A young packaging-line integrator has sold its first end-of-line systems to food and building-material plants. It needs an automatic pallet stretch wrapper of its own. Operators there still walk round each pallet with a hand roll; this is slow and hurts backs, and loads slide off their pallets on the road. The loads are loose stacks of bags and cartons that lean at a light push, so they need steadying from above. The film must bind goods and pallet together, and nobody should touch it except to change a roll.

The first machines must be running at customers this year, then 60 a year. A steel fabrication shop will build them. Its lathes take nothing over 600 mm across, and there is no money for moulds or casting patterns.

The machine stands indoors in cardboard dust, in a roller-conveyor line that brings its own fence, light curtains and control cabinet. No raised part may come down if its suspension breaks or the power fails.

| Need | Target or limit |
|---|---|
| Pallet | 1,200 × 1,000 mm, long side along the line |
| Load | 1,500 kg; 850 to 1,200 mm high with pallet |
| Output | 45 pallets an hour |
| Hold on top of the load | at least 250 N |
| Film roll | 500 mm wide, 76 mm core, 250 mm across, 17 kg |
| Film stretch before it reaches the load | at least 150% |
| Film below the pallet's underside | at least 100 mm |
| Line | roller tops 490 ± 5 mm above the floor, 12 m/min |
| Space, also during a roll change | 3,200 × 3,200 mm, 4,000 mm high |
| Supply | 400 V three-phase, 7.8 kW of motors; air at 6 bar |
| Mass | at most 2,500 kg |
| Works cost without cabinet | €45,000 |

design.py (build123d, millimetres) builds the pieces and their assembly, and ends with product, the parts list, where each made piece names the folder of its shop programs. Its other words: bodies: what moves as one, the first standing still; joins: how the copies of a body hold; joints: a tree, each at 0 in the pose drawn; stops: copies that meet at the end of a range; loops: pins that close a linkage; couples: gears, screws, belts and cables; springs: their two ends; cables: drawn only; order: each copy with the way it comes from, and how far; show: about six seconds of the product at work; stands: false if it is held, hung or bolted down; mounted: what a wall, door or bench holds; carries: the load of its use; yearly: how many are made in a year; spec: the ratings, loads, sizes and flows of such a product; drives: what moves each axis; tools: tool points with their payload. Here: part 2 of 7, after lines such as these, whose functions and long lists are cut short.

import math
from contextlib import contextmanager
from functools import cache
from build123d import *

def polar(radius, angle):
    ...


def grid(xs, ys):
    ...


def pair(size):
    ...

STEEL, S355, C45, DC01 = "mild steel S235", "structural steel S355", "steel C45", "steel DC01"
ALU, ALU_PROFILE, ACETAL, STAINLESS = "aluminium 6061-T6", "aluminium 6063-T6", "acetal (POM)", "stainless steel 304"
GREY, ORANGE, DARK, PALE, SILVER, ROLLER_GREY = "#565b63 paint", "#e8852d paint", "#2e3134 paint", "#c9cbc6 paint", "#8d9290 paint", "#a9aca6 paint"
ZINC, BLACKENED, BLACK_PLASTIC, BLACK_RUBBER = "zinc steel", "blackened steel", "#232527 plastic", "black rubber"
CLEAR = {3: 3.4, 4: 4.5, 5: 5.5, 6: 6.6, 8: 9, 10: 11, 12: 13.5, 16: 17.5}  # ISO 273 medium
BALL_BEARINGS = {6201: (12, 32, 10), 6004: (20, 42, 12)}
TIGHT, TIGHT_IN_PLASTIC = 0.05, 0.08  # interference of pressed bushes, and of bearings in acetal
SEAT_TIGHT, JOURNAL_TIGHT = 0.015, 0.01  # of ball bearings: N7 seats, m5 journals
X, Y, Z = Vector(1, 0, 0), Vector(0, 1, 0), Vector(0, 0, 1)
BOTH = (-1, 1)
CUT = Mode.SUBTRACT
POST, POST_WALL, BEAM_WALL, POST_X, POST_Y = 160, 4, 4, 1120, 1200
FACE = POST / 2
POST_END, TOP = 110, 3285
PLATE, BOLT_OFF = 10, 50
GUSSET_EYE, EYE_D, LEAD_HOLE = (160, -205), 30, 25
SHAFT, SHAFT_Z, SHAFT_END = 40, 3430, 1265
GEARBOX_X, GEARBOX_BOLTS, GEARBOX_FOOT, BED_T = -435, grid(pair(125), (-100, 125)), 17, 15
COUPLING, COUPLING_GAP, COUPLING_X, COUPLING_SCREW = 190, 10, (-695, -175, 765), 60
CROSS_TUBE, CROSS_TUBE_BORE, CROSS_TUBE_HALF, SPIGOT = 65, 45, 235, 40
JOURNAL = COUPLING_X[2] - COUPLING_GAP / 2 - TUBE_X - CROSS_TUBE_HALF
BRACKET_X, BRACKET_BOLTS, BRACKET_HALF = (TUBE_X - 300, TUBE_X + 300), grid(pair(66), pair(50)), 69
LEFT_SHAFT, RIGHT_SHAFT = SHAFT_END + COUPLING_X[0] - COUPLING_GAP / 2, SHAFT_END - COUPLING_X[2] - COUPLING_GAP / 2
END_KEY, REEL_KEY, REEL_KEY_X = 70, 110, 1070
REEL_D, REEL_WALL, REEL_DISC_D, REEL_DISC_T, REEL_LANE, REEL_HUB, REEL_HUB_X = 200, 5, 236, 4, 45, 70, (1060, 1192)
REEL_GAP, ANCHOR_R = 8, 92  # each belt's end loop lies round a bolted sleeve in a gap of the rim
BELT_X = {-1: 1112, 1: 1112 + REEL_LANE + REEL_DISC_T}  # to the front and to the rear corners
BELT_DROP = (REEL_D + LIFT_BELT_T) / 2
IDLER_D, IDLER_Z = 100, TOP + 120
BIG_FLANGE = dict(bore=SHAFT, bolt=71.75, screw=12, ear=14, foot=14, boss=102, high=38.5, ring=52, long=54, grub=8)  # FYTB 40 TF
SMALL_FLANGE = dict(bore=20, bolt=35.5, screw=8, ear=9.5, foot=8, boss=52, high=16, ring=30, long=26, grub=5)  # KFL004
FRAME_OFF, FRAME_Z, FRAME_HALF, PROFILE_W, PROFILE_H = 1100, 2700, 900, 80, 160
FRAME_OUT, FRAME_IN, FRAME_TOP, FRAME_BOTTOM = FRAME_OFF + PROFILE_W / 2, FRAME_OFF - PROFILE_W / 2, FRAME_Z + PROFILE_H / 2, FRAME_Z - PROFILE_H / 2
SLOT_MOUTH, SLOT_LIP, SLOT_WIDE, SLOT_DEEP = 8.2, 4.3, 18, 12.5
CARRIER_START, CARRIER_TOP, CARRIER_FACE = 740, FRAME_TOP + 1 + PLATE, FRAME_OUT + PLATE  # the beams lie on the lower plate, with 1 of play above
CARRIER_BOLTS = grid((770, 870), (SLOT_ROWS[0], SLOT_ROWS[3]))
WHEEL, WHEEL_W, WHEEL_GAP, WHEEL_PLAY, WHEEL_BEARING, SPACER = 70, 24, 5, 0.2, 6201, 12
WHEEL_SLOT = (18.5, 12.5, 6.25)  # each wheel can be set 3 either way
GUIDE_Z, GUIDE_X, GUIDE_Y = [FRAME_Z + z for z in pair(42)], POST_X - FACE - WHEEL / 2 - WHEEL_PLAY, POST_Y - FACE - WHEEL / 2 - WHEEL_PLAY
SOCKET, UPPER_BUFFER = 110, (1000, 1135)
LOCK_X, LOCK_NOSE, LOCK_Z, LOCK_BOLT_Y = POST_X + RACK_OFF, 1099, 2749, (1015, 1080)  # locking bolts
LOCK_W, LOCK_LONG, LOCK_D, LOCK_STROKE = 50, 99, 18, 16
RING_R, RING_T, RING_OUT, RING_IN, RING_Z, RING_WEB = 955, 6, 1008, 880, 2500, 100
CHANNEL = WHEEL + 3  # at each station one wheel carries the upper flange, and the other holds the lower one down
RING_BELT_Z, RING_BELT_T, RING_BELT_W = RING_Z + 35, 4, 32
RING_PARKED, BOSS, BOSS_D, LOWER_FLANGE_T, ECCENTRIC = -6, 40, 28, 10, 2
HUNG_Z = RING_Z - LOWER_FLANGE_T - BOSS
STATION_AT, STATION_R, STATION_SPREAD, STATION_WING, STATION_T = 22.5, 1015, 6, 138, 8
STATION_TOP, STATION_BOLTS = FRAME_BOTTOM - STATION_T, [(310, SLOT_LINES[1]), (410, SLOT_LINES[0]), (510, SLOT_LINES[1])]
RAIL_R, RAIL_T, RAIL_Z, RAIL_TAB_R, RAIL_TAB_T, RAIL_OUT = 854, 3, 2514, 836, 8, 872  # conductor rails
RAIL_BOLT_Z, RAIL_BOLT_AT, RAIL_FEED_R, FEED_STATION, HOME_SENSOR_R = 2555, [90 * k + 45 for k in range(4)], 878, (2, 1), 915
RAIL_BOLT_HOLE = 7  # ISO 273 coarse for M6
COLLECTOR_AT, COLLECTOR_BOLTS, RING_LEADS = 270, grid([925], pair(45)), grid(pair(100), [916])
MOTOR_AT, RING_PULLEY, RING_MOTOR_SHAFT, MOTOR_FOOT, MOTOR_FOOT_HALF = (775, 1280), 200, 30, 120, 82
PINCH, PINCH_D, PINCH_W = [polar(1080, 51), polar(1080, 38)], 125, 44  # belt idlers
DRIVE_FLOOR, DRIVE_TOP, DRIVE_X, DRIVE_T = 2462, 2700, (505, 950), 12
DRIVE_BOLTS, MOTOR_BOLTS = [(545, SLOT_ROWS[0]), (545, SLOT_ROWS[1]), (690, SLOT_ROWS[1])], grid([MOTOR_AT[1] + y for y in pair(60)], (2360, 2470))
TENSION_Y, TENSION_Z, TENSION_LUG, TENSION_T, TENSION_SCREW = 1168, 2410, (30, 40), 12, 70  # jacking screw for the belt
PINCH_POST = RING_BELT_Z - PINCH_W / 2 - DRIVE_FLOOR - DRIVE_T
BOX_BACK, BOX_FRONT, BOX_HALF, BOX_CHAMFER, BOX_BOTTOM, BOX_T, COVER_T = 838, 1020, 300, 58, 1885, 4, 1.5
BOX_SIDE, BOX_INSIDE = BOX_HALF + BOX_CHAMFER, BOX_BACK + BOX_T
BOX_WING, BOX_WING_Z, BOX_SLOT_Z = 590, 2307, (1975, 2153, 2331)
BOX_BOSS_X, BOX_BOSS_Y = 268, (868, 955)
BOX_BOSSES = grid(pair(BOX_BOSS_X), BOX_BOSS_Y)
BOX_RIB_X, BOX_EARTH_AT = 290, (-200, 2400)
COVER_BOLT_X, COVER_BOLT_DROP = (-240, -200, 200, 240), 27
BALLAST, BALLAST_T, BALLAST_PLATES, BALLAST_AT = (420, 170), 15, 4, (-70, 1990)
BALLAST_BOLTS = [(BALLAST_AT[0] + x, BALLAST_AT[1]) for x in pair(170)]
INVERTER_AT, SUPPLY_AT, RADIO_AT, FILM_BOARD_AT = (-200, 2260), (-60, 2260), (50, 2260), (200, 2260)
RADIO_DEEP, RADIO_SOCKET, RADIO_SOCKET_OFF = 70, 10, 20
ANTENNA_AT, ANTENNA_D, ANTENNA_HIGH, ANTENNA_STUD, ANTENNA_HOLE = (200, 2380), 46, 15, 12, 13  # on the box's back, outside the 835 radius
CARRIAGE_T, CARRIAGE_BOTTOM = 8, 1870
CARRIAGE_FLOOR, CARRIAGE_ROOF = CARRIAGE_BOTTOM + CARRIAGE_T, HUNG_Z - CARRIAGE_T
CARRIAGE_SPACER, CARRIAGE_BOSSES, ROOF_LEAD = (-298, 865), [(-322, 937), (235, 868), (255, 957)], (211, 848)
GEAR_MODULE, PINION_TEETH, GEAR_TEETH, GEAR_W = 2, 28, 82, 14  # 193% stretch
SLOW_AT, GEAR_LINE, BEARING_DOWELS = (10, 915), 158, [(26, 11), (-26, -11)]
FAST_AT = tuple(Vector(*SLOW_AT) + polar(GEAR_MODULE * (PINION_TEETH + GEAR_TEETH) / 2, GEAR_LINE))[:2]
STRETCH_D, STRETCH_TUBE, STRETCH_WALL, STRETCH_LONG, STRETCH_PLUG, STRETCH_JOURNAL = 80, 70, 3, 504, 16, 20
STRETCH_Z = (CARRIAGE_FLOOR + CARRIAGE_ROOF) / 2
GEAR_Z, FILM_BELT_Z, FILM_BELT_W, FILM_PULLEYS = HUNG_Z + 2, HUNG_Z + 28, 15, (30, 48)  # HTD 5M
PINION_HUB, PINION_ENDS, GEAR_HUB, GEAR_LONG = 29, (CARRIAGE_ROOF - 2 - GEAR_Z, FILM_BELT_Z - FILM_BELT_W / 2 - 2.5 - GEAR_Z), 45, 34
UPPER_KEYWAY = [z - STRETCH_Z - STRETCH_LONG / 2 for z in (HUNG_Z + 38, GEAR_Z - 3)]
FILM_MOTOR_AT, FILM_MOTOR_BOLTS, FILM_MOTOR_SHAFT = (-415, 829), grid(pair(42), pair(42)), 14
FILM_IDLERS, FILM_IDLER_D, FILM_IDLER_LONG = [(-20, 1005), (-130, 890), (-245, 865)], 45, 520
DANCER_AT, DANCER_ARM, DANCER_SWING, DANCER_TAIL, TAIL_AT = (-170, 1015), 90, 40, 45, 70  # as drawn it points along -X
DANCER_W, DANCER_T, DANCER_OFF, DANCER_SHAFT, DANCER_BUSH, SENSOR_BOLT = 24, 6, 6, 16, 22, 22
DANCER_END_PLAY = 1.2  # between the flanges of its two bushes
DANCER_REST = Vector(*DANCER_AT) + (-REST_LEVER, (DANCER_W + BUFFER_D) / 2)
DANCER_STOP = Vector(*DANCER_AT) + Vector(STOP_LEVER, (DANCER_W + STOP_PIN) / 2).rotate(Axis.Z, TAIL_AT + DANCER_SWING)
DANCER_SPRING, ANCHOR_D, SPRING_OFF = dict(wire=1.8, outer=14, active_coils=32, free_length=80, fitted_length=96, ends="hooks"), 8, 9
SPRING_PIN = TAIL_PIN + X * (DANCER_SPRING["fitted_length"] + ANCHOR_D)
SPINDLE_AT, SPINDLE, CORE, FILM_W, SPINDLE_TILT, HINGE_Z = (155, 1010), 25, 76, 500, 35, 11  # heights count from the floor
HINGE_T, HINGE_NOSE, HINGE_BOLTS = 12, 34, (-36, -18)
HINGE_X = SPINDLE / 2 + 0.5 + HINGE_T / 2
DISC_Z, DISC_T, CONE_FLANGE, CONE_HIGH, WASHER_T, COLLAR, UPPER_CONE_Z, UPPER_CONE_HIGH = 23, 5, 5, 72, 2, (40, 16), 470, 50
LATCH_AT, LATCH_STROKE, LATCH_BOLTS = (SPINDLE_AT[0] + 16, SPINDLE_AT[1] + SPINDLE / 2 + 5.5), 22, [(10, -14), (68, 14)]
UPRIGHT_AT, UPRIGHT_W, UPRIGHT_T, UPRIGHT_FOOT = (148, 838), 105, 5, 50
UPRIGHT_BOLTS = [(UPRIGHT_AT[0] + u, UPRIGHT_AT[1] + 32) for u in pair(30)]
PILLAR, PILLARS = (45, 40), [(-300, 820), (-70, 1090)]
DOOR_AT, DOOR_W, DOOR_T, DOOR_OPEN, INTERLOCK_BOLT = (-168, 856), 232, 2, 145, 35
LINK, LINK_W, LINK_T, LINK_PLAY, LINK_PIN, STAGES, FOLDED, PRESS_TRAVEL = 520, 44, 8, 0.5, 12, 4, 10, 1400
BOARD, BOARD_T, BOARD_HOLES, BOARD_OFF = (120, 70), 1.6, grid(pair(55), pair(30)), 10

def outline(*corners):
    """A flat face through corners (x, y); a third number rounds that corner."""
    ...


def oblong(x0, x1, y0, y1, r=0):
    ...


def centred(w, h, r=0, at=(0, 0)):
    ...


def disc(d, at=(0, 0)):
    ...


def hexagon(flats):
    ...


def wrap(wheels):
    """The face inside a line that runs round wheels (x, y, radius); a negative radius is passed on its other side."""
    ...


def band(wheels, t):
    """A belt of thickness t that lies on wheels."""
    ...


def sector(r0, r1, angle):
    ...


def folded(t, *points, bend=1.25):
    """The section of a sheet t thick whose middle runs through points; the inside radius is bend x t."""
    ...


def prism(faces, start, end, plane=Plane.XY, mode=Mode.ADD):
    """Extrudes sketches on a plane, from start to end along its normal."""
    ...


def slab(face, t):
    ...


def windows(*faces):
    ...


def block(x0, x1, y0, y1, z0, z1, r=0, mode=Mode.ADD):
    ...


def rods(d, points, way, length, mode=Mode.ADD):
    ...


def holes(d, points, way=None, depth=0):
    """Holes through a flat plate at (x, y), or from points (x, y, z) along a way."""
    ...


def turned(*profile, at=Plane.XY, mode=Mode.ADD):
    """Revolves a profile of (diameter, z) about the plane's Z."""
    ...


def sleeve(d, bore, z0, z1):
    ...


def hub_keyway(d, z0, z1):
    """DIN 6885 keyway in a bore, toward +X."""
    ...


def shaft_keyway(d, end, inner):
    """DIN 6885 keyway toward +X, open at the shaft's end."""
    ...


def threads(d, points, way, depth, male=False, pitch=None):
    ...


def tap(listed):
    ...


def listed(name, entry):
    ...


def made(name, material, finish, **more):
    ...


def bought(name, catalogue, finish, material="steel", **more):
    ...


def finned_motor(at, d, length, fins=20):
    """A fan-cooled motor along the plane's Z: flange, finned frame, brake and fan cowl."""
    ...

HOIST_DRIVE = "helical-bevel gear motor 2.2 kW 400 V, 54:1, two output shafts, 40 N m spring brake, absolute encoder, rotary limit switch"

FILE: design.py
@bought("Hoist output shaft", HOIST_DRIVE, "steel")
def make_hoist_output_shaft():
    half = COUPLING_X[1] - COUPLING_GAP / 2 - GEARBOX_X
    with BuildPart() as p:
        turned((0, -half), (SHAFT - 2, -half), (SHAFT, 1 - half), (SHAFT, half - 1), (SHAFT - 2, half), (0, half))
        rods(60, [(0, 0, -20)], Z, 40)
        for end in BOTH:
            shaft_keyway(SHAFT, end * half, end * (half - END_KEY - 8))
    return p.part


@made("Gearbox bed", STEEL, GREY)
def make_gearbox_bed():
    with BuildPart() as p:
        slab(oblong(-150, 150, -120, 148, 8), BED_T)
        holes(12, GEARBOX_BOLTS)
    return p.part


COUPLING_TAPS = threads(8, [(52, 0, z) for z in pair(COUPLING_SCREW)], -X, 31)


@bought("Jaw coupling", "jaw coupling size 55, aluminium hubs, bores 40 with keyways", "aluminium", "aluminium", threads=COUPLING_TAPS)
def make_jaw_coupling():
    half = COUPLING / 2
    with BuildPart() as p:
        side = [(SHAFT, half - 1), (SHAFT + 2, half), (100, half), (104, half - 2), (104, 42), (124, 38), (124, 17), (118, 17), (118, 14), (124, 14)]
        turned(*side, *((d, -z) for d, z in side[::-1]))
        prism([Rot(0, 0, 45 * k + 22.5) * oblong(58, 64, -4, 4) for k in range(8)], -14, 14, mode=CUT)  # the spider's legs
        hub_keyway(SHAFT, -half, half)
        tap(COUPLING_TAPS)
    return p.part


def reel_shaft(length):
    with BuildPart() as p:
        turned((0, 0), (SHAFT - 2, 0), (SHAFT, 1), (SHAFT, length - 1), (SHAFT - 2, length), (0, length))
        shaft_keyway(SHAFT, 0, SHAFT_END - REEL_KEY_X + 8)
        shaft_keyway(SHAFT, length, length - END_KEY - 8)
    return p.part


@made("Left reel shaft", C45, "steel")
def make_left_reel_shaft():
    return reel_shaft(LEFT_SHAFT)


@made("Right reel shaft", C45, "steel")
def make_right_reel_shaft():
    return reel_shaft(RIGHT_SHAFT)


@made("Cross tube", S355, DARK)
def make_cross_tube():
    with BuildPart() as p:
        sleeve(CROSS_TUBE, CROSS_TUBE_BORE, *pair(CROSS_TUBE_HALF))
    return p.part


@made("Cross journal", S355, "steel")
def make_cross_journal():
    with BuildPart() as p:
        spigot = CROSS_TUBE_BORE - 0.1
        turned((0, -SPIGOT), (spigot - 2, -SPIGOT), (spigot, 1 - SPIGOT), (spigot, 3), (SHAFT, 3), (SHAFT, JOURNAL - 1), (SHAFT - 2, JOURNAL), (0, JOURNAL))
        shaft_keyway(SHAFT, JOURNAL, JOURNAL - END_KEY - 8)
    return p.part


@made("Bracket foot", STEEL, GREY)
def make_bracket_foot():
    with BuildPart() as p:
        slab(centred(180, POST, 5), PLATE)
        holes(CLEAR[10], BRACKET_BOLTS)
    return p.part


@made("Bracket upright", STEEL, GREY)
def make_bracket_upright():
    floor = TOP + PLATE - SHAFT_Z
    with BuildPart() as p:
        slab(outline((-BRACKET_HALF, floor), (BRACKET_HALF, floor), (BRACKET_HALF, -10, 15), (25, 95, 15), (-25, 95, 15), (-BRACKET_HALF, -10, 15)), PLATE)
        holes(SHAFT + 20, [(0, 0)])
        holes(CLEAR[12], grid([0], pair(BIG_FLANGE["bolt"])))
    return p.part


@made("Bracket rib", STEEL, GREY)
def make_bracket_rib():
    with BuildPart() as p:
        slab(outline((-85, 0), (85, 0), (85, 10), (12, 105), (-12, 105), (-85, 10)), 6)
        windows(*(outline((s * 16, 18, 4), (s * 60, 18, 4), (s * 16, 76, 4)) for s in BOTH))
    return p.part


@made("Reel hub", S355, DARK)
def make_reel_hub():
    length = REEL_HUB_X[1] - REEL_HUB_X[0]
    with BuildPart() as p:
        turned((SHAFT + 2, 0), (REEL_HUB - 2, 0), (REEL_HUB, 1), (REEL_HUB, length - 1), (REEL_HUB - 2, length), (SHAFT + 2, length), (SHAFT + 0.06, length - 1), (SHAFT + 0.06, 1))
        hub_keyway(SHAFT, 0, length)
        holes(8, [(REEL_HUB / 2, 0, 14)], -X, REEL_HUB / 2 - SHAFT / 2)
    return p.part


@made("Reel disc", STEEL, DARK)
def make_reel_disc():
    with BuildPart() as p:
        slab(disc(REEL_DISC_D), REEL_DISC_T)
        holes(REEL_HUB + 0.3, [(0, 0)])
        holes(30, [polar(65, 60 * k + 30) for k in range(6)])
        holes(CLEAR[10], [(-ANCHOR_R, 0)])
    return p.part


@made("Reel rim", STEEL, DARK)
def make_reel_rim():
    with BuildPart() as p:
        prism(Rot(0, 0, REEL_GAP) * sector(REEL_D / 2 - REEL_WALL, REEL_D / 2, 360 - 2 * REEL_GAP), *pair(REEL_LANE / 2))
    return p.part


@made("Anchor sleeve", STEEL, ZINC)
def make_anchor_sleeve():
    return spacer(16, CLEAR[10], REEL_LANE)


@made("Idler shaft", C45, "steel")
def make_idler_shaft():
    half = SHAFT_END - POST_X
    with BuildPart() as p:
        turned((0, -half), (SHAFT - 2, -half), (SHAFT, 1 - half), (SHAFT, half - 1), (SHAFT - 2, half), (0, half))
    return p.part


@made("Idler pulley", ALU, "#3a3d40 paint")
def make_idler_pulley():
    half = REEL_LANE / 2
    with BuildPart() as p:
        turned((SHAFT + 2, -half - 28), (68, -half - 28), (70, -half - 27), (70, -half - 5), (120, -half - 5), (120, -half), (IDLER_D, -half), (IDLER_D, half), (120, half), (120, half + 5),
               (SHAFT + 2, half + 5), (SHAFT, half + 4), (SHAFT, -half - 27))
        holes(8, [(35, 0, -half - 17)], -X, 17)
    return p.part


# ---------------------------------------------------------------- lifting frame and ring

@made("Frame beam", ALU_PROFILE, "aluminium")
def make_frame_beam():
    half = [(SLOT_MOUTH / 2, 0), (SLOT_MOUTH / 2, SLOT_LIP), (SLOT_WIDE / 2, SLOT_LIP), (SLOT_WIDE / 2, 8), (4.5, SLOT_DEEP)]
    slot, edge = [(-u, v) for u, v in half] + half[::-1], []
    for k in range(4):
        long, off = (PROFILE_W, PROFILE_H) if k % 2 == 0 else (PROFILE_H, PROFILE_W)
        side = [(2 - long / 2, 0), *((at + u, v) for at in range(20 - long // 2, long // 2, 40) for u, v in slot), (long / 2 - 2, 0)]
        edge += [tuple(Vector(u, v - off / 2).rotate(Axis.Z, 90 * k))[:2] for u, v in side]
    with BuildPart() as p:
        prism(outline(*edge), *pair(FRAME_HALF))
        cells = [centred(49, 29.5, 0, (0, y)) for y in (-49.5, -16.5, 16.5, 49.5)]
        cells += [centred(10, 16, 0, at) for at in grid(pair(32.5), (-40, 0, 40))] + [centred(16, 10, 0, (0, y)) for y in pair(72.5)]
        prism(cells, *pair(FRAME_HALF), mode=CUT)
    return p.part


NUT_THREAD = threads(8, [(0, 0, -0.5)], -Z, 11)


@bought("Slot nut", "T-slot nut M8 for slot 8", ZINC, threads=NUT_THREAD)
def make_slot_nut():
    half = [(3.9, -0.5), (3.9, -SLOT_LIP), (8.5, -SLOT_LIP), (8.5, -7.8), (4.8, -11.5)]
    with BuildPart() as p:
        prism(outline(*half, *((-u, v) for u, v in half[::-1])), -11, 11, Plane.YZ)
        tap(NUT_THREAD)
    return p.part


@made("Carrier plate", STEEL, ORANGE)
def make_carrier_plate():
    post_x, post_y = POST_X - FACE, POST_Y - FACE
    with BuildPart() as p:
        slab(outline((CARRIER_START, FRAME_IN), (CARRIER_START, CARRIER_FACE), (post_x - 10, CARRIER_FACE), (post_x - 10, post_y - 18, 6), (1094, post_y - 18, 4), (1098, post_y - 3, 3), (1186, post_y - 3, 5),
                     (1186, 1040, 10), (CARRIER_FACE, 1000, 10), (CARRIER_FACE, CARRIER_START), (FRAME_IN, CARRIER_START)), PLATE)
        windows(outline((805, 1050, 15), (1050, 1050, 15), (1050, 805, 15)))
        holes(10, [(x, POST_Y - BELT_DROP) for x in BELT_X.values()])
        holes(8, [UPPER_BUFFER])
        holes(CLEAR[8], grid([LOCK_X], LOCK_BOLT_Y))
    return p.part


@made("Carrier apron", STEEL, ORANGE)
def make_carrier_apron():
    top = FRAME_BOTTOM - PLATE
    with BuildPart() as p:
        slab(outline((930, top), (930, 2585, 8), (1015, 2485, 50), (1090, 2510, 30), (1170, 2510, 8), (1170, top)), 6)
    return p.part


LOCK = "locking bolt 18, stroke 16, for 10 kN across: shot by a spring, drawn by a 24 V 1 A solenoid, with two monitoring contacts"
LOCK_TAPS = threads(8, [(CARRIER_TOP - PLATE - LOCK_Z, 0, y - LOCK_NOSE) for y in LOCK_BOLT_Y], -X, 13)
ARMATURE, ARMATURE_Z = 26, (-86, -46)


@bought("Lock housing", LOCK, DARK, "aluminium", grams=900, threads=LOCK_TAPS)
def make_lock_housing():
    """Along Z from its nose; its X is up."""
    with BuildPart() as p:
        block(-22, CARRIER_TOP - PLATE - LOCK_Z, *pair(LOCK_W / 2), -LOCK_LONG, 0, 3)
        holes(LOCK_D + 0.1, [(0, 0, 0)], -Z, -ARMATURE_Z[1])
        prism(disc(ARMATURE + 0.4), ARMATURE_Z[0], ARMATURE_Z[1] + LOCK_STROKE, mode=CUT)
        tap(LOCK_TAPS)
    return p.part


@bought("Lock bolt", LOCK, "steel")
def make_lock_bolt():  # drawn back, as it is while the hoist runs; shot, it stands 9 deep in a slot of the rack
    back, front = ARMATURE_Z
    with BuildPart() as p:
        turned((0, back), (ARMATURE, back), (ARMATURE, front), (LOCK_D, front), (LOCK_D, 3.5), (LOCK_D - 1, 4), (0, 4))
    return p.part


def carrier_face(end, wheel):
    with BuildPart() as p:
        slab(oblong(CARRIER_START, end, FRAME_BOTTOM, CARRIER_TOP - PLATE), PLATE)
        holes(CLEAR[8], CARRIER_BOLTS)
        windows(*(centred(*WHEEL_SLOT, (wheel, z)) for z in GUIDE_Z))
    return p.part


@made("Carrier front", STEEL, ORANGE)
def make_carrier_front():
    return carrier_face(POST_X - FACE - 10, GUIDE_X)


@made("Carrier side", STEEL, ORANGE)
def make_carrier_side():
    return carrier_face(POST_Y - FACE - 10, GUIDE_Y)


@made("Wheel guard", STEEL, ORANGE)
def make_wheel_guard():
    with BuildPart() as p:
        prism(folded(3, (-41, 0), (-41, 36), (26, 36)), -34, 34, Plane.XZ)
        holes(25, [(0, 0)])
    return p.part


def tread(low, high):
    """A wheel's outside, as part of a profile."""
    return [(WHEEL - 3, low), (WHEEL, low + 1.5), (WHEEL, high - 1.5), (WHEEL - 3, high)]


@made("Wheel", ACETAL, "#303234 plastic")
def make_wheel():
    """From the plate that carries it. The shoulder keeps it on its bearing, and the boss keeps it from creeping toward the plate."""
    seat, face = BALL_BEARINGS[WHEEL_BEARING][1] - TIGHT_IN_PLASTIC, WHEEL_GAP + WHEEL_W
    with BuildPart() as p:
        turned((26, 0.5), (36, 0.5), (36, WHEEL_GAP), *tread(WHEEL_GAP, face), (34, face), (seat, face - 1), (seat, SPACER), (26, SPACER))
    return p.part


TRACK_STUD = threads(12, [(0, 0, 2 - STATION_T)], -Z, 20, male=True)


@bought("Track roller", "track roller 70 x 24, polyurethane tyre 92 Shore A, sealed; eccentric M12 stud with hexagon socket", "#303234 plastic", grams=300, threads=TRACK_STUD)
def make_track_roller():
    """About its stud, from the plate that carries it. The tyre gives where the welded ring runs out."""
    face, end = WHEEL_GAP + WHEEL_W, TRACK_STUD[0]["to"][2]
    with BuildPart() as p:
        turned((0, 0), (24, 0), (24, WHEEL_GAP), *tread(WHEEL_GAP, face), (34, face), (32, face - 2), (0, face - 2), at=Plane(origin=(ECCENTRIC, 0, 0)))
        rods(12, [(0, 0, 0)], -Z, STATION_T - 2)
        tap(TRACK_STUD)
        prism(hexagon(6), end, end + 6, mode=CUT)
    return p.part


@made("Belt idler", ACETAL, "#303234 plastic")
def make_belt_idler():
    """Its web lies between two bearings, and its flanges keep the belt in line."""
    _, seat, wide = BALL_BEARINGS[WHEEL_BEARING]
    bore = [(seat + 2, 0), (seat - TIGHT_IN_PLASTIC, 1), (seat - TIGHT_IN_PLASTIC, wide), (26, wide)]
    with BuildPart() as p:
        side = [*bore[::-1], (PINCH_D + 12, 0), (PINCH_D + 12, 4), (PINCH_D, 4)]
        turned(*side, *((d, PINCH_W - z) for d, z in side[::-1]))
    return p.part


def spacer(d, bore, length):
    with BuildPart() as p:
        turned((bore, 0), (d - 1, 0), (d, 0.5), (d, length - 0.5), (d - 1, length), (bore, length))
    return p.part


@made("Wheel spacer", STEEL, ZINC)
def make_wheel_spacer():
    """Tapped M12: it keeps the bearing tight on its screw while the wheel is set in its slot."""
    with BuildPart() as p:
        turned((12, 0), (23, 0), (24, 0.5), (24, SPACER - 2), (18, SPACER - 2), (18, SPACER), (12, SPACER))
    return p.part


@made("Idler sleeve", STEEL, ZINC)
def make_idler_sleeve():
    return spacer(18, 12.2, PINCH_W - 2 * BALL_BEARINGS[WHEEL_BEARING][2])


@made("Idler post", STEEL, ORANGE)
def make_idler_post():
    with BuildPart() as p:
        turned((0, -10), (19, -10), (20, -9.5), (20, 0), (32, 0), (32, PINCH_POST - 3), (18, PINCH_POST - 3), (18, PINCH_POST), (12, PINCH_POST), (12, PINCH_POST - 22), (0, PINCH_POST - 22))
    return p.part


SOCKET_STUD = threads(10, [(0, 0, 0)], -Z, PLATE, male=True)


@bought("Belt socket", "wedge socket for 30 mm flat belt, M10 adjuster and lock nut, with slack-belt switch", ZINC, threads=SOCKET_STUD)
def make_belt_socket():
    with BuildPart() as p:
        prism(hexagon(16), 0, 10)
        rods(10, [(0, 0, 10)], Z, 25)
        prism(outline((-13, 35, 4), (13, 35, 4), (13, 55), (7, SOCKET), (-7, SOCKET), (-13, 55)), -19, 19, Plane.YZ)
        block(-33, -19, -8, 8, 38, 70, 2)  # switch
        tap(SOCKET_STUD)
    return p.part


def on_station(radius, angle=0):
    """A place in the frame's plan, so many degrees from the middle of a station."""
    return polar(radius, 90 - STATION_AT + angle)


@made("Station plate", STEEL, DARK)
def make_station_plate():
    with BuildPart() as p:
        slab(outline((240, FRAME_OUT, 8), (on_station(1000, 8.5) + (10,)), (on_station(RAIL_TAB_R - 18, 2) + (8,)), (on_station(RAIL_TAB_R - 18, -2) + (8,)), (on_station(1020, -9) + (10,)), (545, FRAME_OUT, 8)), STATION_T)
        holes(CLEAR[8], [*STATION_BOLTS, on_station(RAIL_TAB_R)])
        holes(12.2, [on_station(RING_R + WHEEL / 2 + WHEEL_PLAY)])
        holes(12, [on_station(HOME_SENSOR_R)])  # M12 x 1
        holes(15, [on_station(RAIL_FEED_R)])
        holes(50, [on_station(1020, 5), on_station(1050, -5.5)])
    return p.part


@made("Station web", STEEL, DARK)
def make_station_web():
    """Folded so that both wheels' axes point at the ring's centre; its X is radial."""
    fold = (STATION_R + STATION_T / 2) / math.cos(math.radians(STATION_SPREAD))
    tips = [(fold + u, v) for u, v in (polar(STATION_WING, s * (90 + STATION_SPREAD)) for s in BOTH)]
    with BuildPart() as p:
        prism(folded(STATION_T, tips[0], (fold, 0), tips[1]), RING_Z - 2, STATION_TOP)
        for angle in pair(STATION_SPREAD):
            wing = Plane(origin=(0, 0, 0), x_dir=(*polar(1, angle + 90), 0), z_dir=(*polar(1, angle), 0))
            inward = -math.copysign(1, angle)
            prism([centred(44, 34, 6, (inward * 18, STATION_TOP - 30)), centred(2 * 38, 2 * 58, 5, (inward * 107, STATION_TOP)), disc(12.2, (0, RING_Z + CHANNEL / 2))], STATION_R - 2, STATION_R + STATION_T + 8, wing, CUT)
    return p.part


@made("Station rib", STEEL, DARK)
def make_station_rib():
    with BuildPart() as p:
        slab(outline((0, 0), (0, -100), (10, -100), (60, -10), (60, 0)), 6)
    return p.part


@made("Ring web", STEEL, ORANGE)
def make_ring_web():
    with BuildPart() as p:
        sleeve(2 * RING_R, 2 * (RING_R - RING_T), 0, RING_WEB)
    return p.part


@made("Upper flange", STEEL, ORANGE)
def make_upper_flange():
    with BuildPart() as p:
        slab(sector(RING_R, RING_OUT, 90), RING_T)
    return p.part


@made("Lower flange", STEEL, ORANGE)
def make_lower_flange():
    with BuildPart() as p:
        slab(Rot(0, 0, -45) * sector(RING_IN, RING_OUT, 90), LOWER_FLANGE_T)
        holes(6, COLLECTOR_BOLTS)
        holes(CLEAR[10], [(CARRIAGE_SPACER[1], -CARRIAGE_SPACER[0])])
        holes(LEAD_HOLE, [(y, x) for x, y in RING_LEADS])
    return p.part


@made("Ring rib", STEEL, ORANGE)
def make_ring_rib():  # ties the lower flange to the web where box and carriage pull on it; the ring's cables pass under it
    toe, web = RING_IN + 2, RING_R - RING_T
    with BuildPart() as p:
        slab(outline((toe, 0), (908, 0), (908, 20, 6), (938, 20, 6), (938, 0), (web, 0), (web, 75), (web - 9, 75), (toe, 28)), RING_T)
    return p.part


@made("Ring boss", STEEL, ORANGE)
def make_ring_boss():
    with BuildPart() as p:
        turned((10, 0), (BOSS_D - 2, 0), (BOSS_D, 1), (BOSS_D, BOSS - 1), (BOSS_D - 2, BOSS), (10, BOSS))
    return p.part


@made("Ring spacer", STEEL, ZINC)
def make_ring_spacer():  # stands inside the film belt's loop, and comes out when the belt is changed
    return spacer(BOSS_D, CLEAR[10], BOSS)


@made("Home flag", STEEL, ORANGE)
def make_home_flag():  # passes 3 under the home switch
    with BuildPart() as p:
        slab(oblong(HOME_SENSOR_R - 15, RING_R - 2, -15, 15, 3), 3)
    return p.part


@made("Rail hoop", STEEL, DARK)
def make_rail_hoop():
    with BuildPart() as p:
        sleeve(2 * RAIL_R, 2 * (RAIL_R - RAIL_T), 0, STATION_TOP - RAIL_TAB_T - RAIL_Z)
        for angle in RAIL_BOLT_AT:
            holes(RAIL_BOLT_HOLE, [(*polar(RAIL_R - RAIL_T - 1, angle), RAIL_BOLT_Z - RAIL_Z)], Vector(*polar(1, angle)), RAIL_T + 2)
    return p.part


@made("Rail tab", STEEL, DARK)
def make_rail_tab():
    with BuildPart() as p:
        slab(oblong(-16, 30, -20, 20, 4), RAIL_TAB_T)
        holes(8, [(0, 0)])
    return p.part


RAIL_TAPS = [t for a in RAIL_BOLT_AT for t in threads(6, [(*polar(RAIL_R - 0.1, a), 0)], Vector(*polar(1, a)), 10)]


@bought("Conductor rails", "curved conductor rails, 4 poles, 400 V 25 A, copper in PVC", "#303234 plastic", "PVC", grams=9500, threads=RAIL_TAPS)
def make_conductor_rails():
    grooves = [(2 * r, z + dz) for z in (-24, -8, 8, 24) for r, dz in ((RAIL_OUT, -3), (RAIL_OUT - 6, -3), (RAIL_OUT - 6, 3), (RAIL_OUT, 3))]
    with BuildPart() as p:
        turned((2 * RAIL_R, -33), (2 * RAIL_OUT, -33), *grooves, (2 * RAIL_OUT, 33), (2 * RAIL_R, 33))
        tap(RAIL_TAPS)
    return p.part


@bought("Collector", "sprung current collector, 4 poles with twin brushes, 400 V 16 A", BLACK_PLASTIC, "PA6", grams=700)
def make_collector():
    rail = RAIL_BOLT_Z - RING_Z
    with BuildPart() as p:
        block(910, 940, -58, 58, 0, 6, 4)
        block(910, 940, -15, 15, 6, rail + 33, 4)
        for z in (-24, -8, 8, 24):
            prism(outline((920, -5), (RAIL_OUT + 8, -12), (RAIL_OUT + 8, -35), (RAIL_OUT - 6, -35), (RAIL_OUT - 6, 35), (RAIL_OUT + 8, 35), (RAIL_OUT + 8, 12), (920, 5)), rail + z - 2.5, rail + z + 2.5)
        holes(CLEAR[6], COLLECTOR_BOLTS)
    return p.part


@made("Drive plate", STEEL, ORANGE)
def make_drive_plate():
    with BuildPart() as p:
        slab(oblong(*DRIVE_X, DRIVE_FLOOR, DRIVE_TOP, 5), PLATE)
        holes(CLEAR[8], DRIVE_BOLTS + [b for b in CARRIER_BOLTS if b[1] < DRIVE_TOP])
        windows(oblong(662, 888, 2500, 2585, 8), oblong(535, 638, 2518, 2585, 8), oblong(575, 660, 2622, 2660, 12), oblong(675, 745, 2612, 2648, 12))
    return p.part


@made("Drive packer", STEEL, ORANGE)
def make_drive_packer():
    with BuildPart() as p:
        slab(outline((DRIVE_X[0] + 15, FRAME_BOTTOM + 2, 4), (570, FRAME_BOTTOM + 2, 4), (570, 2664, 4), (715, 2664, 4), (715, DRIVE_TOP - 2, 4), (DRIVE_X[0] + 15, DRIVE_TOP - 2, 4)), PLATE)
        holes(CLEAR[8], DRIVE_BOLTS)
    return p.part


@made("Motor plate", STEEL, ORANGE)
def make_motor_plate():
    back = CARRIER_FACE + PLATE
    with BuildPart() as p:
        slab(outline((back, DRIVE_TOP), (back, 2380), (1190, 2325, 15), (1400, 2325, 15), (1400, 2630, 20), (1320, DRIVE_TOP, 20)), PLATE)
        windows(*(centred(51, CLEAR[10], CLEAR[10] / 2, at) for at in MOTOR_BOLTS))  # slots to tension the belt
        windows(oblong(1215, 1345, 2515, 2625, 10))
    return p.part


@made("Tension lug", STEEL, ORANGE)
def make_tension_lug():  # its screw pushes the motor's foot along the slots, to 650 N in each strand of the belt
    with BuildPart() as p:
        slab(centred(*TENSION_LUG), TENSION_T)
        holes(10, [(0, 0)])
    return p.part


@made("Drive floor", STEEL, ORANGE)
def make_drive_floor():
    with BuildPart() as p:
        slab(outline((DRIVE_X[0] + 5, CARRIER_FACE), (DRIVE_X[0] + 5, 1020, 10), (600, 830, 15), (800, 632, 15), (875, 615, 15), (DRIVE_X[1] - 5, 760, 30), (DRIVE_X[1] - 5, CARRIER_FACE)), DRIVE_T)
        holes(20.3, PINCH)
        windows(oblong(690, 860, 880, 1090, 25), oblong(570, 630, 1030, 1100, 12))
    return p.part


@made("Drive side", STEEL, ORANGE)
def make_drive_side():
    with BuildPart() as p:
        slab(outline((CARRIER_FACE, DRIVE_FLOOR + DRIVE_T), (CARRIER_FACE, 2595), (1070, 2595, 20), (1030, 2550, 20), (1030, DRIVE_FLOOR + DRIVE_T)), 8)
    return p.part


@made("Drive rib", STEEL, ORANGE)
def make_drive_rib():  # keeps the idlers upright under the belt's pull
    with BuildPart() as p:
        slab(outline((CARRIER_FACE, 0), (CARRIER_FACE, 60), (790, 12), (790, 0)), 8)
    return p.part


RING_DRIVE = "helical gear motor 2.2 kW 400 V, 3.7:1, foot mounted, spring brake, encoder"
MOTOR_TAPS = threads(10, [(MOTOR_FOOT, y - MOTOR_AT[1], z - RING_BELT_Z) for y, z in MOTOR_BOLTS], -X, 20)


@bought("Ring gear motor", RING_DRIVE, "#4c555a paint", "aluminium", grams=34000, threads=MOTOR_TAPS)
def make_ring_gear_motor():
    """About its upright output shaft; z = 0 is the middle of the pulley."""
    with BuildPart() as p:
        turned((0, -30), (120, -30), (130, -55), (0, -55))
        loft([Pos(0, 0, -55) * oblong(-75, 100, -80, 80, 45), Pos(0, 0, -130) * oblong(-150, 100, -98, 98, 45), Pos(0, 0, -205) * oblong(-150, 100, -98, 98, 45)], ruled=True)
        block(90, MOTOR_FOOT, *pair(MOTOR_FOOT_HALF), -195, -45)
        for x in range(-40, 61, 20):
            prism(outline((-86, -58), (86, -58), (103, -125), (103, -150), (-103, -150), (-103, -125)), x - 2, x + 2, Plane.YZ)
        prism(centred(160, 160, 45, (-55, 0)), -275, -205)
        prism(centred(192, 192, 30, (-55, 0)), -290, -275)
        prism(outline(*((x - 55, y, 14) for x, y in (polar(100, 45 * k + 22.5) for k in range(8)))), -470, -290)
        turned((0, -470), (180, -470), (170, -484), (0, -484), at=Plane(origin=(-55, 0, 0)))
        block(-45, 15, 85, 122, -455, -375, 6)  # terminal box
        holes(RING_MOTOR_SHAFT + 0.2, [(0, 0, -30)], -Z, 100)
        holes(50.4, [(0, 0, -79.8)], -Z, 20.4)
        tap(MOTOR_TAPS)
    return p.part


@bought("Ring motor shaft", RING_DRIVE, "steel")
def make_ring_motor_shaft():
    with BuildPart() as p:
        turned((0, -128), (RING_MOTOR_SHAFT, -128), (RING_MOTOR_SHAFT, 39), (RING_MOTOR_SHAFT - 2, 40), (0, 40))
        rods(50, [(0, 0, -80)], -Z, 20)
        shaft_keyway(RING_MOTOR_SHAFT, 40, -24)
    return p.part


@made("Ring pulley", ALU, "#3a3d40 paint")
def make_ring_pulley():
    bore, lane = RING_MOTOR_SHAFT, RING_BELT_W / 2 + 2
    with BuildPart() as p:
        turned((bore + 2, -lane - 5), (RING_PULLEY + 16, -lane - 5), (RING_PULLEY + 16, -lane), (RING_PULLEY, -lane), (RING_PULLEY, lane), (RING_PULLEY + 16, lane), (RING_PULLEY + 16, lane + 5),
               (64, lane + 5), (64, 41), (62, 42), (bore + 2, 42), (bore, 41), (bore, -lane - 4))
        hub_keyway(bore, -lane - 5, 42)
        holes(8, [(32, 0, 33)], -X, 16)
    return p.part


@bought("Ring belt", "flat drive belt 32 x 4, aramid cords, spliced endless", BLACK_RUBBER, "rubber")
def make_ring_belt():
    with BuildPart() as p:
        slab(band([(0, 0, RING_R), (*PINCH[1], -PINCH_D / 2), (*MOTOR_AT, RING_PULLEY / 2), (*PINCH[0], -PINCH_D / 2)], RING_BELT_T), RING_BELT_W)
    return p.part


# ---------------------------------------------------------------- control box and film carriage

def box_devices():
    return [(x, z + dz) for (x, z), off in ((INVERTER_AT, 85), (SUPPLY_AT, 70), (RADIO_AT, 55)) for dz in pair(off)]

@made("Box back", STEEL, ORANGE)
def make_box_back():
    side = [(BOX_SIDE, BOX_BOTTOM, 3), (BOX_SIDE, BOX_WING_Z, 90), (BOX_WING, BOX_WING_Z, 10), (BOX_WING, HUNG_Z, 15)]
    with BuildPart() as p:
        slab(outline(*side, *((-x, z, r) for x, z, r in side[::-1])), BOX_T)
        holes(50, grid(pair(410), [2387]))
        holes(CLEAR[10], BALLAST_BOLTS)
        holes(4, box_devices())
        holes(CLEAR[8], [BOX_EARTH_AT])
        holes(ANTENNA_HOLE, [ANTENNA_AT])
        holes(3, [(FILM_BOARD_AT[0] + u, FILM_BOARD_AT[1] + v) for u, v in BOARD_HOLES])
    return p.part


def box_shelf():
    """A floor or roof with a lip for the cover's screws; z = 0 is its outer face."""
    front, side = BOX_FRONT - COVER_T, BOX_SIDE - COVER_T - 0.5
    prism(folded(BOX_T, (BOX_INSIDE, BOX_T / 2), (front - BOX_T / 2, BOX_T / 2), (front - BOX_T / 2, 42)), *pair(BOX_HALF - 30), Plane.YZ)
    prism(outline((side, BOX_INSIDE), (side, front - BOX_CHAMFER - 1), (BOX_HALF + 13, front - 15), (-BOX_HALF - 13, front - 15), (-side, front - BOX_CHAMFER - 1), (-side, BOX_INSIDE)), 0, BOX_T)
    holes(4, [(x, front, COVER_BOLT_DROP) for x in COVER_BOLT_X], -Y, BOX_T)


@made("Box floor", STEEL, ORANGE)
def make_box_floor():
    with BuildPart() as p:
        box_shelf()
    return p.part


@made("Box roof", STEEL, ORANGE)
def make_box_roof():
    with BuildPart() as p:
        box_shelf()
        holes(CLEAR[10], BOX_BOSSES)
        holes(LEAD_HOLE, RING_LEADS)
    return p.part


@made("Box rib", STEEL, ORANGE)
def make_box_rib():  # braces the back against its outward pull at speed
    low, high = BOX_BOTTOM + BOX_T, HUNG_Z - BOX_T
    with BuildPart() as p:
        slab(outline((BOX_INSIDE, low), (BOX_INSIDE + 25, low), (BOX_INSIDE + 140, high - 40), (BOX_INSIDE + 140, high), (BOX_INSIDE, high)), BOX_T)
    return p.part


@made("Box doubler", STEEL, ORANGE)
def make_box_doubler():  # takes the bolts' pull from the thin roof into a rib
    with BuildPart() as p:
        slab(oblong(*pair(BOX_RIB_X - BOX_T / 2 - BOX_BOSS_X), BOX_INSIDE, 975), PLATE)
        holes(CLEAR[10], grid([0], BOX_BOSS_Y))
    return p.part


@made("Box cover", DC01, ORANGE)
def make_box_cover():
    front, side = BOX_FRONT - COVER_T / 2, BOX_SIDE - COVER_T / 2
    half = [(side, BOX_INSIDE), (side, front - BOX_CHAMFER), (BOX_HALF, front)]
    with BuildPart() as p:
        prism(folded(COVER_T, *half, *((-x, y) for x, y in half[::-1])), BOX_BOTTOM, HUNG_Z)
        for s in BOTH:
            facet = Plane(origin=(s * (side + BOX_HALF) / 2, front - BOX_CHAMFER / 2, 0), x_dir=(-BOX_CHAMFER, s * (side - BOX_HALF), 0), z_dir=(s * BOX_CHAMFER, side - BOX_HALF, 0))
            prism([centred(36, 86, 18, (0, z)) for z in BOX_SLOT_Z], -3, 3, facet, CUT)
        holes(CLEAR[4], [(x, BOX_FRONT, z) for x, z in grid(COVER_BOLT_X, (BOX_BOTTOM + COVER_BOLT_DROP, HUNG_Z - COVER_BOLT_DROP))], -Y, COVER_T)
    return p.part


@made("Ballast plate", STEEL, DARK)
def make_ballast_plate():  # balances the film carriage with half a roll
    with BuildPart() as p:
        slab(centred(*BALLAST, 10, BALLAST_AT), BALLAST_T)
        holes(CLEAR[10], BALLAST_BOLTS)
    return p.part


def device(w, h, deep, bolt, screw=5):
    """A housing on a base with two fixing ears; z = 0 is the wall."""
    block(-w / 2, w / 2, -bolt - 8, bolt + 8, 0, 4, 3)
    block(-w / 2, w / 2, -h / 2, h / 2, 4, deep, 4)
    holes(CLEAR[screw], [(0, y, 0) for y in pair(bolt)], Z, 4)


@bought("Film inverter", "frequency inverter 0.75 kW 400 V 2.4 A with safe torque off", "#3c4146 plastic", "PC", grams=1400)
def make_film_inverter():
    with BuildPart() as p:
        device(80, 150, 135, 85, 4)
        block(-25, 25, 20, 55, 133, 135, 2, CUT)
        for z in range(12, 50, 8):
            block(-34, 34, -75, 75, z, z + 4, mode=CUT)
    return p.part


@bought("Power supply", "power supply 400 V to 24 V 2.5 A", "aluminium", "aluminium", grams=500)
def make_power_supply():
    with BuildPart() as p:
        device(40, 120, 105, 70, 4)
    return p.part


@bought("Radio link", "wireless I/O module 24 V 2.4 GHz with safety channel, SMA connector for an outside antenna", "#2f6db5 plastic", "PC", grams=200)
def make_radio_link():
    with BuildPart() as p:
        device(45, 90, RADIO_DEEP, 55, 4)
        rods(6.35, [(0, RADIO_SOCKET_OFF, RADIO_DEEP)], Z, RADIO_SOCKET)  # SMA, 1/4-36
    return p.part


ANTENNA_THREAD, ANTENNA_NUT_THREAD = threads(12, [(0, 0, 0)], -Z, ANTENNA_STUD, male=True, pitch=1), threads(12, [(0, 0, 0)], Z, 4, pitch=1)


@bought("Antenna", "puck antenna 2.4 GHz, 46 x 15, M12 x 1 brass stud, RG174 lead with SMA plug", BLACK_PLASTIC, "ASA", grams=50, threads=ANTENNA_THREAD)
def make_antenna():  # stands outside the steel box and looks into the ring
    with BuildPart() as p:
        turned((0, 0), (ANTENNA_D, 0), (ANTENNA_D - 2, ANTENNA_HIGH - 3), (ANTENNA_D - 8, ANTENNA_HIGH), (0, ANTENNA_HIGH))
        tap(ANTENNA_THREAD)
    return p.part


@bought("Antenna nut", "thin nut M12 x 1 with serrated face", "nickel", "brass", threads=ANTENNA_NUT_THREAD)
def make_antenna_nut():
    with BuildPart() as p:
        prism(hexagon(19), 0, 4)
        tap(ANTENNA_NUT_THREAD)
    return p.part


def carriage_plate(*edge):
    slab(outline(*edge), CARRIAGE_T)
    holes(8, [(x, y + v) for x, y in (FAST_AT, SLOW_AT) for v in pair(SMALL_FLANGE["bolt"])])
    holes(STRETCH_JOURNAL + 10, [FAST_AT, SLOW_AT])
    holes(CLEAR[8], UPRIGHT_BOLTS + FILM_IDLERS)
    holes(CLEAR[10], PILLARS)
    holes(DANCER_BUSH, [DANCER_AT])
    holes(8, [(DANCER_REST.X, DANCER_REST.Y)])
    holes(6, [DOOR_AT, (SPRING_PIN.X, SPRING_PIN.Y)])


def spindle_slot(r):
    """The spindle tilts outward through it."""
    half = SPINDLE / 2 + 0.5
    windows(Pos(*SPINDLE_AT) * oblong(-half, half, -half, 150, r))


CARRIAGE_BACK, ROOF_DOWELS = [(-180, 1112, 20), (-300, 1050, 40)], [(x + v, y + u) for x, y in (FAST_AT, SLOW_AT) for u, v in BEARING_DOWELS]


@made("Carriage floor", ALU, "aluminium")
def make_carriage_floor():
    (x, y), nose = SPINDLE_AT, SPINDLE_AT[1] + HINGE_NOSE
    with BuildPart() as p:
        carriage_plate((-335, 785, 10), (-130, 834, 200), (215, 834, 10), (235, nose, 15), (20, nose, 20), (-10, 1112, 20), *CARRIAGE_BACK, (-335, 900, 30))
        spindle_slot(2)
        holes(CLEAR[6], [(x + u, y + v) for u, v in grid(pair(HINGE_X), HINGE_BOLTS)])
        holes(8, [(DANCER_STOP.X, DANCER_STOP.Y)])
        holes(4, [(DANCER_AT[0] + u, DANCER_AT[1]) for u in pair(SENSOR_BOLT)])
    return p.part


@made("Carriage roof", S355, ORANGE)
def make_carriage_roof():
    with BuildPart() as p:
        carriage_plate((-482, 757, 15), (-335, 765, 50), (-130, 834, 200), (265, 834, 20), (290, 1060, 20), (20, 1060, 20), (-10, 1112, 20), *CARRIAGE_BACK, (-482, 905, 30))
        spindle_slot(SPINDLE / 2 + 0.5)
        holes(CLEAR[10], [CARRIAGE_SPACER, *CARRIAGE_BOSSES])
        holes(CLEAR[5], [(LATCH_AT[0] + u, LATCH_AT[1] + v) for u, v in LATCH_BOLTS])
        holes(4, ROOF_DOWELS)  # they set the gears' centres
        holes(15, [ROOF_LEAD])
        windows(centred(60, 50, 25, FILM_MOTOR_AT), *(centred(17, 9, 4.5, (FILM_MOTOR_AT[0] + u, FILM_MOTOR_AT[1] + v)) for u, v in FILM_MOTOR_BOLTS))  # slots to tension the belt
    return p.part


@listed("Dowel", {"bought": "ISO2338 4x12"})
def make_dowel():
    with BuildPart() as p:
        turned((0, 0), (3.2, 0), (4, 0.4), (4, 11.6), (3.2, 12), (0, 12))
    return p.part


@made("Slotted upright", STEEL, ORANGE)
def make_slotted_upright():
    """A channel between floor and roof; its feet point along X."""
    t = UPRIGHT_T / 2
    with BuildPart() as p:
        prism(folded(UPRIGHT_T, (UPRIGHT_FOOT, CARRIAGE_FLOOR + t), (t, CARRIAGE_FLOOR + t), (t, CARRIAGE_ROOF - t), (UPRIGHT_FOOT, CARRIAGE_ROOF - t)), *pair(UPRIGHT_W / 2), Plane.XZ)
        holes(CLEAR[8], [(y - UPRIGHT_AT[1], UPRIGHT_AT[0] - x, CARRIAGE_FLOOR) for x, y in UPRIGHT_BOLTS], Z, CARRIAGE_ROOF - CARRIAGE_FLOOR)
        prism([centred(50, 44, 8, (0, 1948 + 90 * k)) for k in range(5)], 0, UPRIGHT_T, Plane.YZ, CUT)
        holes(5, [(0, 40, STRETCH_Z + z) for z in pair(INTERLOCK_BOLT)], X, UPRIGHT_T)
    return p.part


@made("Carriage pillar", ALU, ORANGE)
def make_carriage_pillar():
    """Two of them hold the floor against the 400 N with which it pulls outward at full speed."""
    with BuildPart() as p:
        prism(centred(*PILLAR), CARRIAGE_FLOOR, CARRIAGE_ROOF)
        for z, way in ((CARRIAGE_FLOOR, Z), (CARRIAGE_ROOF, -Z)):
            holes(10, [(0, 0, z)], way, 30)
    return p.part


@made("Stretch tube", STEEL, ZINC)
def make_stretch_tube():
    with BuildPart() as p:
        sleeve(STRETCH_TUBE, STRETCH_TUBE - 2 * STRETCH_WALL, *pair(STRETCH_LONG / 2))
    return p.part


@made("Stretch sleeve", "rubber NBR", BLACK_RUBBER)
def make_stretch_sleeve():  # its fine grip pattern is left off
    with BuildPart() as p:
        sleeve(STRETCH_D, STRETCH_TUBE + 0.2, *pair(STRETCH_LONG / 2))
    return p.part


def stretch_journal(length):
    plug, d = STRETCH_TUBE - 2 * STRETCH_WALL - 0.1, STRETCH_JOURNAL
    turned((0, -STRETCH_PLUG), (plug - 2, -STRETCH_PLUG), (plug, 1 - STRETCH_PLUG), (plug, 0), (26, 0), (26, 4), (d, 4), (d, length - 1), (d - 2, length), (0, length))


@made("Lower journal", S355, "steel")
def make_lower_journal():
    with BuildPart() as p:
        stretch_journal(STRETCH_Z - STRETCH_LONG / 2 - CARRIAGE_FLOOR)
    return p.part


@made("Upper journal", S355, "steel")
def make_upper_journal():
    with BuildPart() as p:
        stretch_journal(UPPER_KEYWAY[0])
        shaft_keyway(STRETCH_JOURNAL, *UPPER_KEYWAY)
    return p.part


def spur(teeth, backlash=0.15):
    pitch, base = GEAR_MODULE * teeth / 2, GEAR_MODULE * teeth / 2 * math.cos(math.radians(20))
    root, tip = pitch - 1.25 * GEAR_MODULE, pitch + GEAR_MODULE
    roll = lambda r: math.tan(math.acos(min(base / r, 1))) - math.acos(min(base / r, 1))
    half = lambda r: math.degrees((math.pi * GEAR_MODULE / 2 - backlash) / 2 / pitch + roll(pitch) - roll(r))
    edges = []
    for k in range(teeth):
        up, down = ([polar(r, 360 * k / teeth + s * half(r)) for r in (root, pitch - 0.6 * GEAR_MODULE, pitch, tip)] for s in BOTH)
        edges += [Edge.make_line(*up[:2]), Edge.make_three_point_arc(*up[1:]), Edge.make_line(up[3], down[3]), Edge.make_three_point_arc(*down[:0:-1]), Edge.make_line(down[1], down[0]),
                  Edge.make_line(down[0], polar(root, 360 * (k + 1) / teeth - half(root)))]
    return Face(Wire(edges))


@made("Stretch pinion", C45, BLACKENED)
def make_stretch_pinion():
    """Its hub lies between the bearing's ring and the pulley."""
    with BuildPart() as p:
        prism(spur(PINION_TEETH), 0, GEAR_W)
        prism(disc(PINION_HUB), *PINION_ENDS)
        holes(STRETCH_JOURNAL, [(0, 0)])
        hub_keyway(STRETCH_JOURNAL, *PINION_ENDS)
    return p.part


@made("Stretch gear", C45, BLACKENED)
def make_stretch_gear():
    with BuildPart() as p:
        prism(spur(GEAR_TEETH), 0, GEAR_W)
        prism(disc(GEAR_HUB), GEAR_W, GEAR_LONG)
        holes(STRETCH_JOURNAL, [(0, 0)])
        hub_keyway(STRETCH_JOURNAL, 0, GEAR_LONG)
        holes(6, [(GEAR_HUB / 2, 0, 26)], -X, 11)
    return p.part


def pulley_radius(teeth):
    return round(teeth * 5 / math.pi - 1.14, 2) / 2


def pulley_tap(teeth, bore):
    return threads(5, [(pulley_radius(teeth), 0, 0)], -X, pulley_radius(teeth) - bore / 2 + 0.5)


def timing_pulley(teeth, bore):
    r, lane = pulley_radius(teeth), FILM_BELT_W / 2 + 1
    turned((bore, -lane - 1.5), (2 * r + 7, -lane - 1.5), (2 * r + 7, -lane), (2 * r, -lane), (2 * r, lane), (2 * r + 7, lane), (2 * r + 7, lane + 1.5), (bore, lane + 1.5))
    rods(3.2, [(*polar(r - 0.5, 360 * (k + 0.5) / teeth), -lane) for k in range(teeth)], Z, 2 * lane, CUT)
    tap(pulley_tap(teeth, bore))


@bought("Film motor pulley", "timing pulley HTD 30-5M-15, bore 14 with keyway", "aluminium", "aluminium", threads=pulley_tap(FILM_PULLEYS[0], FILM_MOTOR_SHAFT))
def make_film_motor_pulley():
    with BuildPart() as p:
        timing_pulley(FILM_PULLEYS[0], FILM_MOTOR_SHAFT)
        hub_keyway(FILM_MOTOR_SHAFT, -12, 12)
    return p.part


@bought("Roller pulley", "timing pulley HTD 48-5M-15, bore 20 with keyway", "aluminium", "aluminium", threads=pulley_tap(FILM_PULLEYS[1], STRETCH_JOURNAL))
def make_roller_pulley():
    with BuildPart() as p:
        timing_pulley(FILM_PULLEYS[1], STRETCH_JOURNAL)
        hub_keyway(STRETCH_JOURNAL, -12, 12)
    return p.part


@bought("Film belt", "timing belt HTD 890-5M-15", BLACK_RUBBER, "rubber")
def make_film_belt():  # its teeth are left off
    with BuildPart() as p:
        slab(band([(*FILM_MOTOR_AT, pulley_radius(FILM_PULLEYS[0])), (*FAST_AT, pulley_radius(FILM_PULLEYS[1]))], 2), FILM_BELT_W)
    return p.part


FILM_DRIVE, FILM_MOTOR_TAPS = "induction motor 0.75 kW 400 V 1400 rpm with encoder", threads(8, [(x, y, 0) for x, y in FILM_MOTOR_BOLTS], -Z, 12)


@bought("Film motor", FILM_DRIVE, DARK, "aluminium", grams=8500, threads=FILM_MOTOR_TAPS)
def make_film_motor():
    with BuildPart() as p:
        block(-58, 58, -58, 58, -14, 0, 14)
        finned_motor(Plane(origin=(0, 0, -14), z_dir=-Z), 128, 226, 16)
        block(-92, -50, -32, 32, -215, -140, 5)  # terminal box
        holes(FILM_MOTOR_SHAFT + 0.2, [(0, 0, 0)], -Z, 100)
        holes(40.4, [(0, 0, -59.8)], -Z, 20.4)
        tap(FILM_MOTOR_TAPS)
    return p.part


@bought("Film motor shaft", FILM_DRIVE, "steel")
def make_film_motor_shaft():
    end = FILM_BELT_Z + 10 - CARRIAGE_ROOF
    with BuildPart() as p:
        rods(FILM_MOTOR_SHAFT, [(0, 0, -98)], Z, 98 + end)
        rods(40, [(0, 0, -60)], -Z, 20)
        shaft_keyway(FILM_MOTOR_SHAFT, end, end - 24)
    return p.part


@made("Film idler", ALU, "aluminium")
def make_film_idler():
    _, seat, wide = BALL_BEARINGS[WHEEL_BEARING]
    end = [(29, FILM_IDLER_LONG / 2 - wide - 2), (seat - SEAT_TIGHT, FILM_IDLER_LONG / 2 - wide - 2), (seat - SEAT_TIGHT, FILM_IDLER_LONG / 2 - 1), (seat + 2, FILM_IDLER_LONG / 2), (FILM_IDLER_D - 2, FILM_IDLER_LONG / 2), (FILM_IDLER_D, FILM_IDLER_LONG / 2 - 1)]
    with BuildPart() as p:
        turned(*end, *((d, -z) for d, z in end[::-1]))
    return p.part


def idler_stub(off):
    """It stands on a face that lies so far inside the carriage's plate."""
    bore, _, wide = BALL_BEARINGS[WHEEL_BEARING]
    shoulder = STRETCH_Z - FILM_IDLER_LONG / 2 + 2 - CARRIAGE_FLOOR - off
    deep = min(shoulder + 3, 16)
    with BuildPart() as p:
        turned((0, deep), (8, deep), (8, 0), (17, 0), (18, 0.5), (18, shoulder), (bore + JOURNAL_TIGHT, shoulder), (bore + JOURNAL_TIGHT, shoulder + wide), (bore - 2, shoulder + wide + 1), (0, shoulder + wide + 1))
    return p.part


@made("Idler stub", C45, ZINC)
def make_idler_stub():
    return idler_stub(0)


@made("Dancer stub", C45, ZINC)
def make_dancer_stub():
    return idler_stub(DANCER_OFF + DANCER_T)


@made("Dancer arm", STEEL, DARK)
def make_dancer_arm():  # its swing stores 120 of film, where a pallet's corners draw 76 in and out
    r, tail = DANCER_W / 2, polar(DANCER_TAIL, TAIL_AT)
    with BuildPart() as p:
        for end in ((-DANCER_ARM, 0), tail):
            slab(wrap([(0, 0, r), (*end, r)]), DANCER_T)
        slab(disc(32), DANCER_T)
        holes(DANCER_SHAFT + 0.2, [(0, 0)])
        holes(CLEAR[8], [(-DANCER_ARM, 0)])
        holes(6, [tail])
    return p.part


MAGNET = (6, 3)


@made("Dancer shaft", STAINLESS, DARK)
def make_dancer_shaft():  # bright drawn bar, h9, non-magnetic round the sensor's magnet; its arms are welded on with 309L filler, and its ends stay bare
    with BuildPart() as p:
        rods(DANCER_SHAFT, [(0, 0, 0)], Z, HUNG_Z - CARRIAGE_BOTTOM)
        holes(MAGNET[0] + 0.1, [(0, 0, 0)], Z, MAGNET[1])
    return p.part


@made("Dancer bush", ACETAL, BLACK_PLASTIC)
def make_dancer_bush():
    bore, d, flange = DANCER_SHAFT + 0.15, DANCER_BUSH + TIGHT, DANCER_OFF - DANCER_END_PLAY / 2
    with BuildPart() as p:
        turned((bore, -CARRIAGE_T), (d - 1, -CARRIAGE_T), (d, 0.5 - CARRIAGE_T), (d, 0), (28, 0), (28, flange), (bore + 1, flange), (bore, flange - 0.5))
    return p.part


@bought("Dancer magnet", "disc magnet 6 x 3, NdFeB, magnetised across", "nickel")
def make_dancer_magnet():
    with BuildPart() as p:
        prism(disc(MAGNET[0]), 0, MAGNET[1])
    return p.part


@bought("Dancer sensor", "contactless Hall angle sensor 24 V, 0 to 10 V out", BLACK_PLASTIC, "PA6")
def make_dancer_sensor():  # the film inverter sets its speed by it
    with BuildPart() as p:
        prism(wrap([(SENSOR_BOLT, 0, 5), (0, 0, 15), (-SENSOR_BOLT, 0, 5), (0, 0, 15)]), 0, 3)
        prism(disc(30), 3, 10)
        holes(DANCER_BUSH + 2, [(0, 0, 0)], Z, 1)
        holes(CLEAR[4], grid(pair(SENSOR_BOLT), [0]))
    return p.part


ANCHOR_STUD = threads(6, [(0, 0, 0)], -Z, DANCER_T, male=True)


@bought("Spring anchor", "anchor post for tension springs, 8 x 30, two grooves, M6 stud, hexagon socket", ZINC, threads=ANCHOR_STUD)
def make_spring_anchor():
    grooves = [(d, z + dz) for z in (SPRING_OFF, SPRING_OFF + DANCER_OFF + DANCER_T) for d, dz in ((ANCHOR_D, -1), (6, -1), (6, 1), (ANCHOR_D, 1))]
    with BuildPart() as p:
        turned((0, 0), (ANCHOR_D, 0), *grooves, (ANCHOR_D, 30), (0, 30))
        prism(hexagon(4), 26, 30, mode=CUT)
        tap(ANCHOR_STUD)
    return p.part


def coil(wire, outer, fitted_length, **_):
    with BuildPart() as p:
        sleeve(outer, outer - 2 * wire, 0, fitted_length)
    return p.part


@made("Dancer spring", "spring steel", "steel")
def make_dancer_spring():  # 55 to 112 N each: the two hold the film at 25 to 55 N
    """Its free length counts inside the hooks. It is drawn between the anchors; each hook reaches 7 further, round a groove."""
    return coil(**DANCER_SPRING)


@made("Film spindle", STEEL, ZINC)
def make_film_spindle():
    """It stays on the carriage. With its latch drawn it tilts outward, and the roll is slid off and on over its free end."""
    with BuildPart() as p:
        rods(SPINDLE, [(0, 0, 0)], Z, HUNG_Z - CARRIAGE_FLOOR)
        holes(LINK_PIN + 0.1, [(-SPINDLE, 0, HINGE_Z)], X, 2 * SPINDLE)
    return p.part


@made("Spindle hinge", STEEL, ZINC)
def make_spindle_hinge():
    """The brake disc lies on its sloping nose when the spindle is tilted."""
    across, up = polar(1, SPINDLE_TILT)[::-1]
    slope = lambda z: (DISC_Z - HINGE_Z - (z - HINGE_Z) * up) / across
    with BuildPart() as p:
        slab(outline((-45, 0), (slope(2), 0), (slope(2), 2), (slope(DISC_Z - 1), DISC_Z - 1, 10), (-45, DISC_Z - 1, 4)), HINGE_T)
        holes(LINK_PIN + 0.1, [(0, HINGE_Z)])
        holes(6, [(u, 0, 0) for u in HINGE_BOLTS], Y, 13)
    return p.part
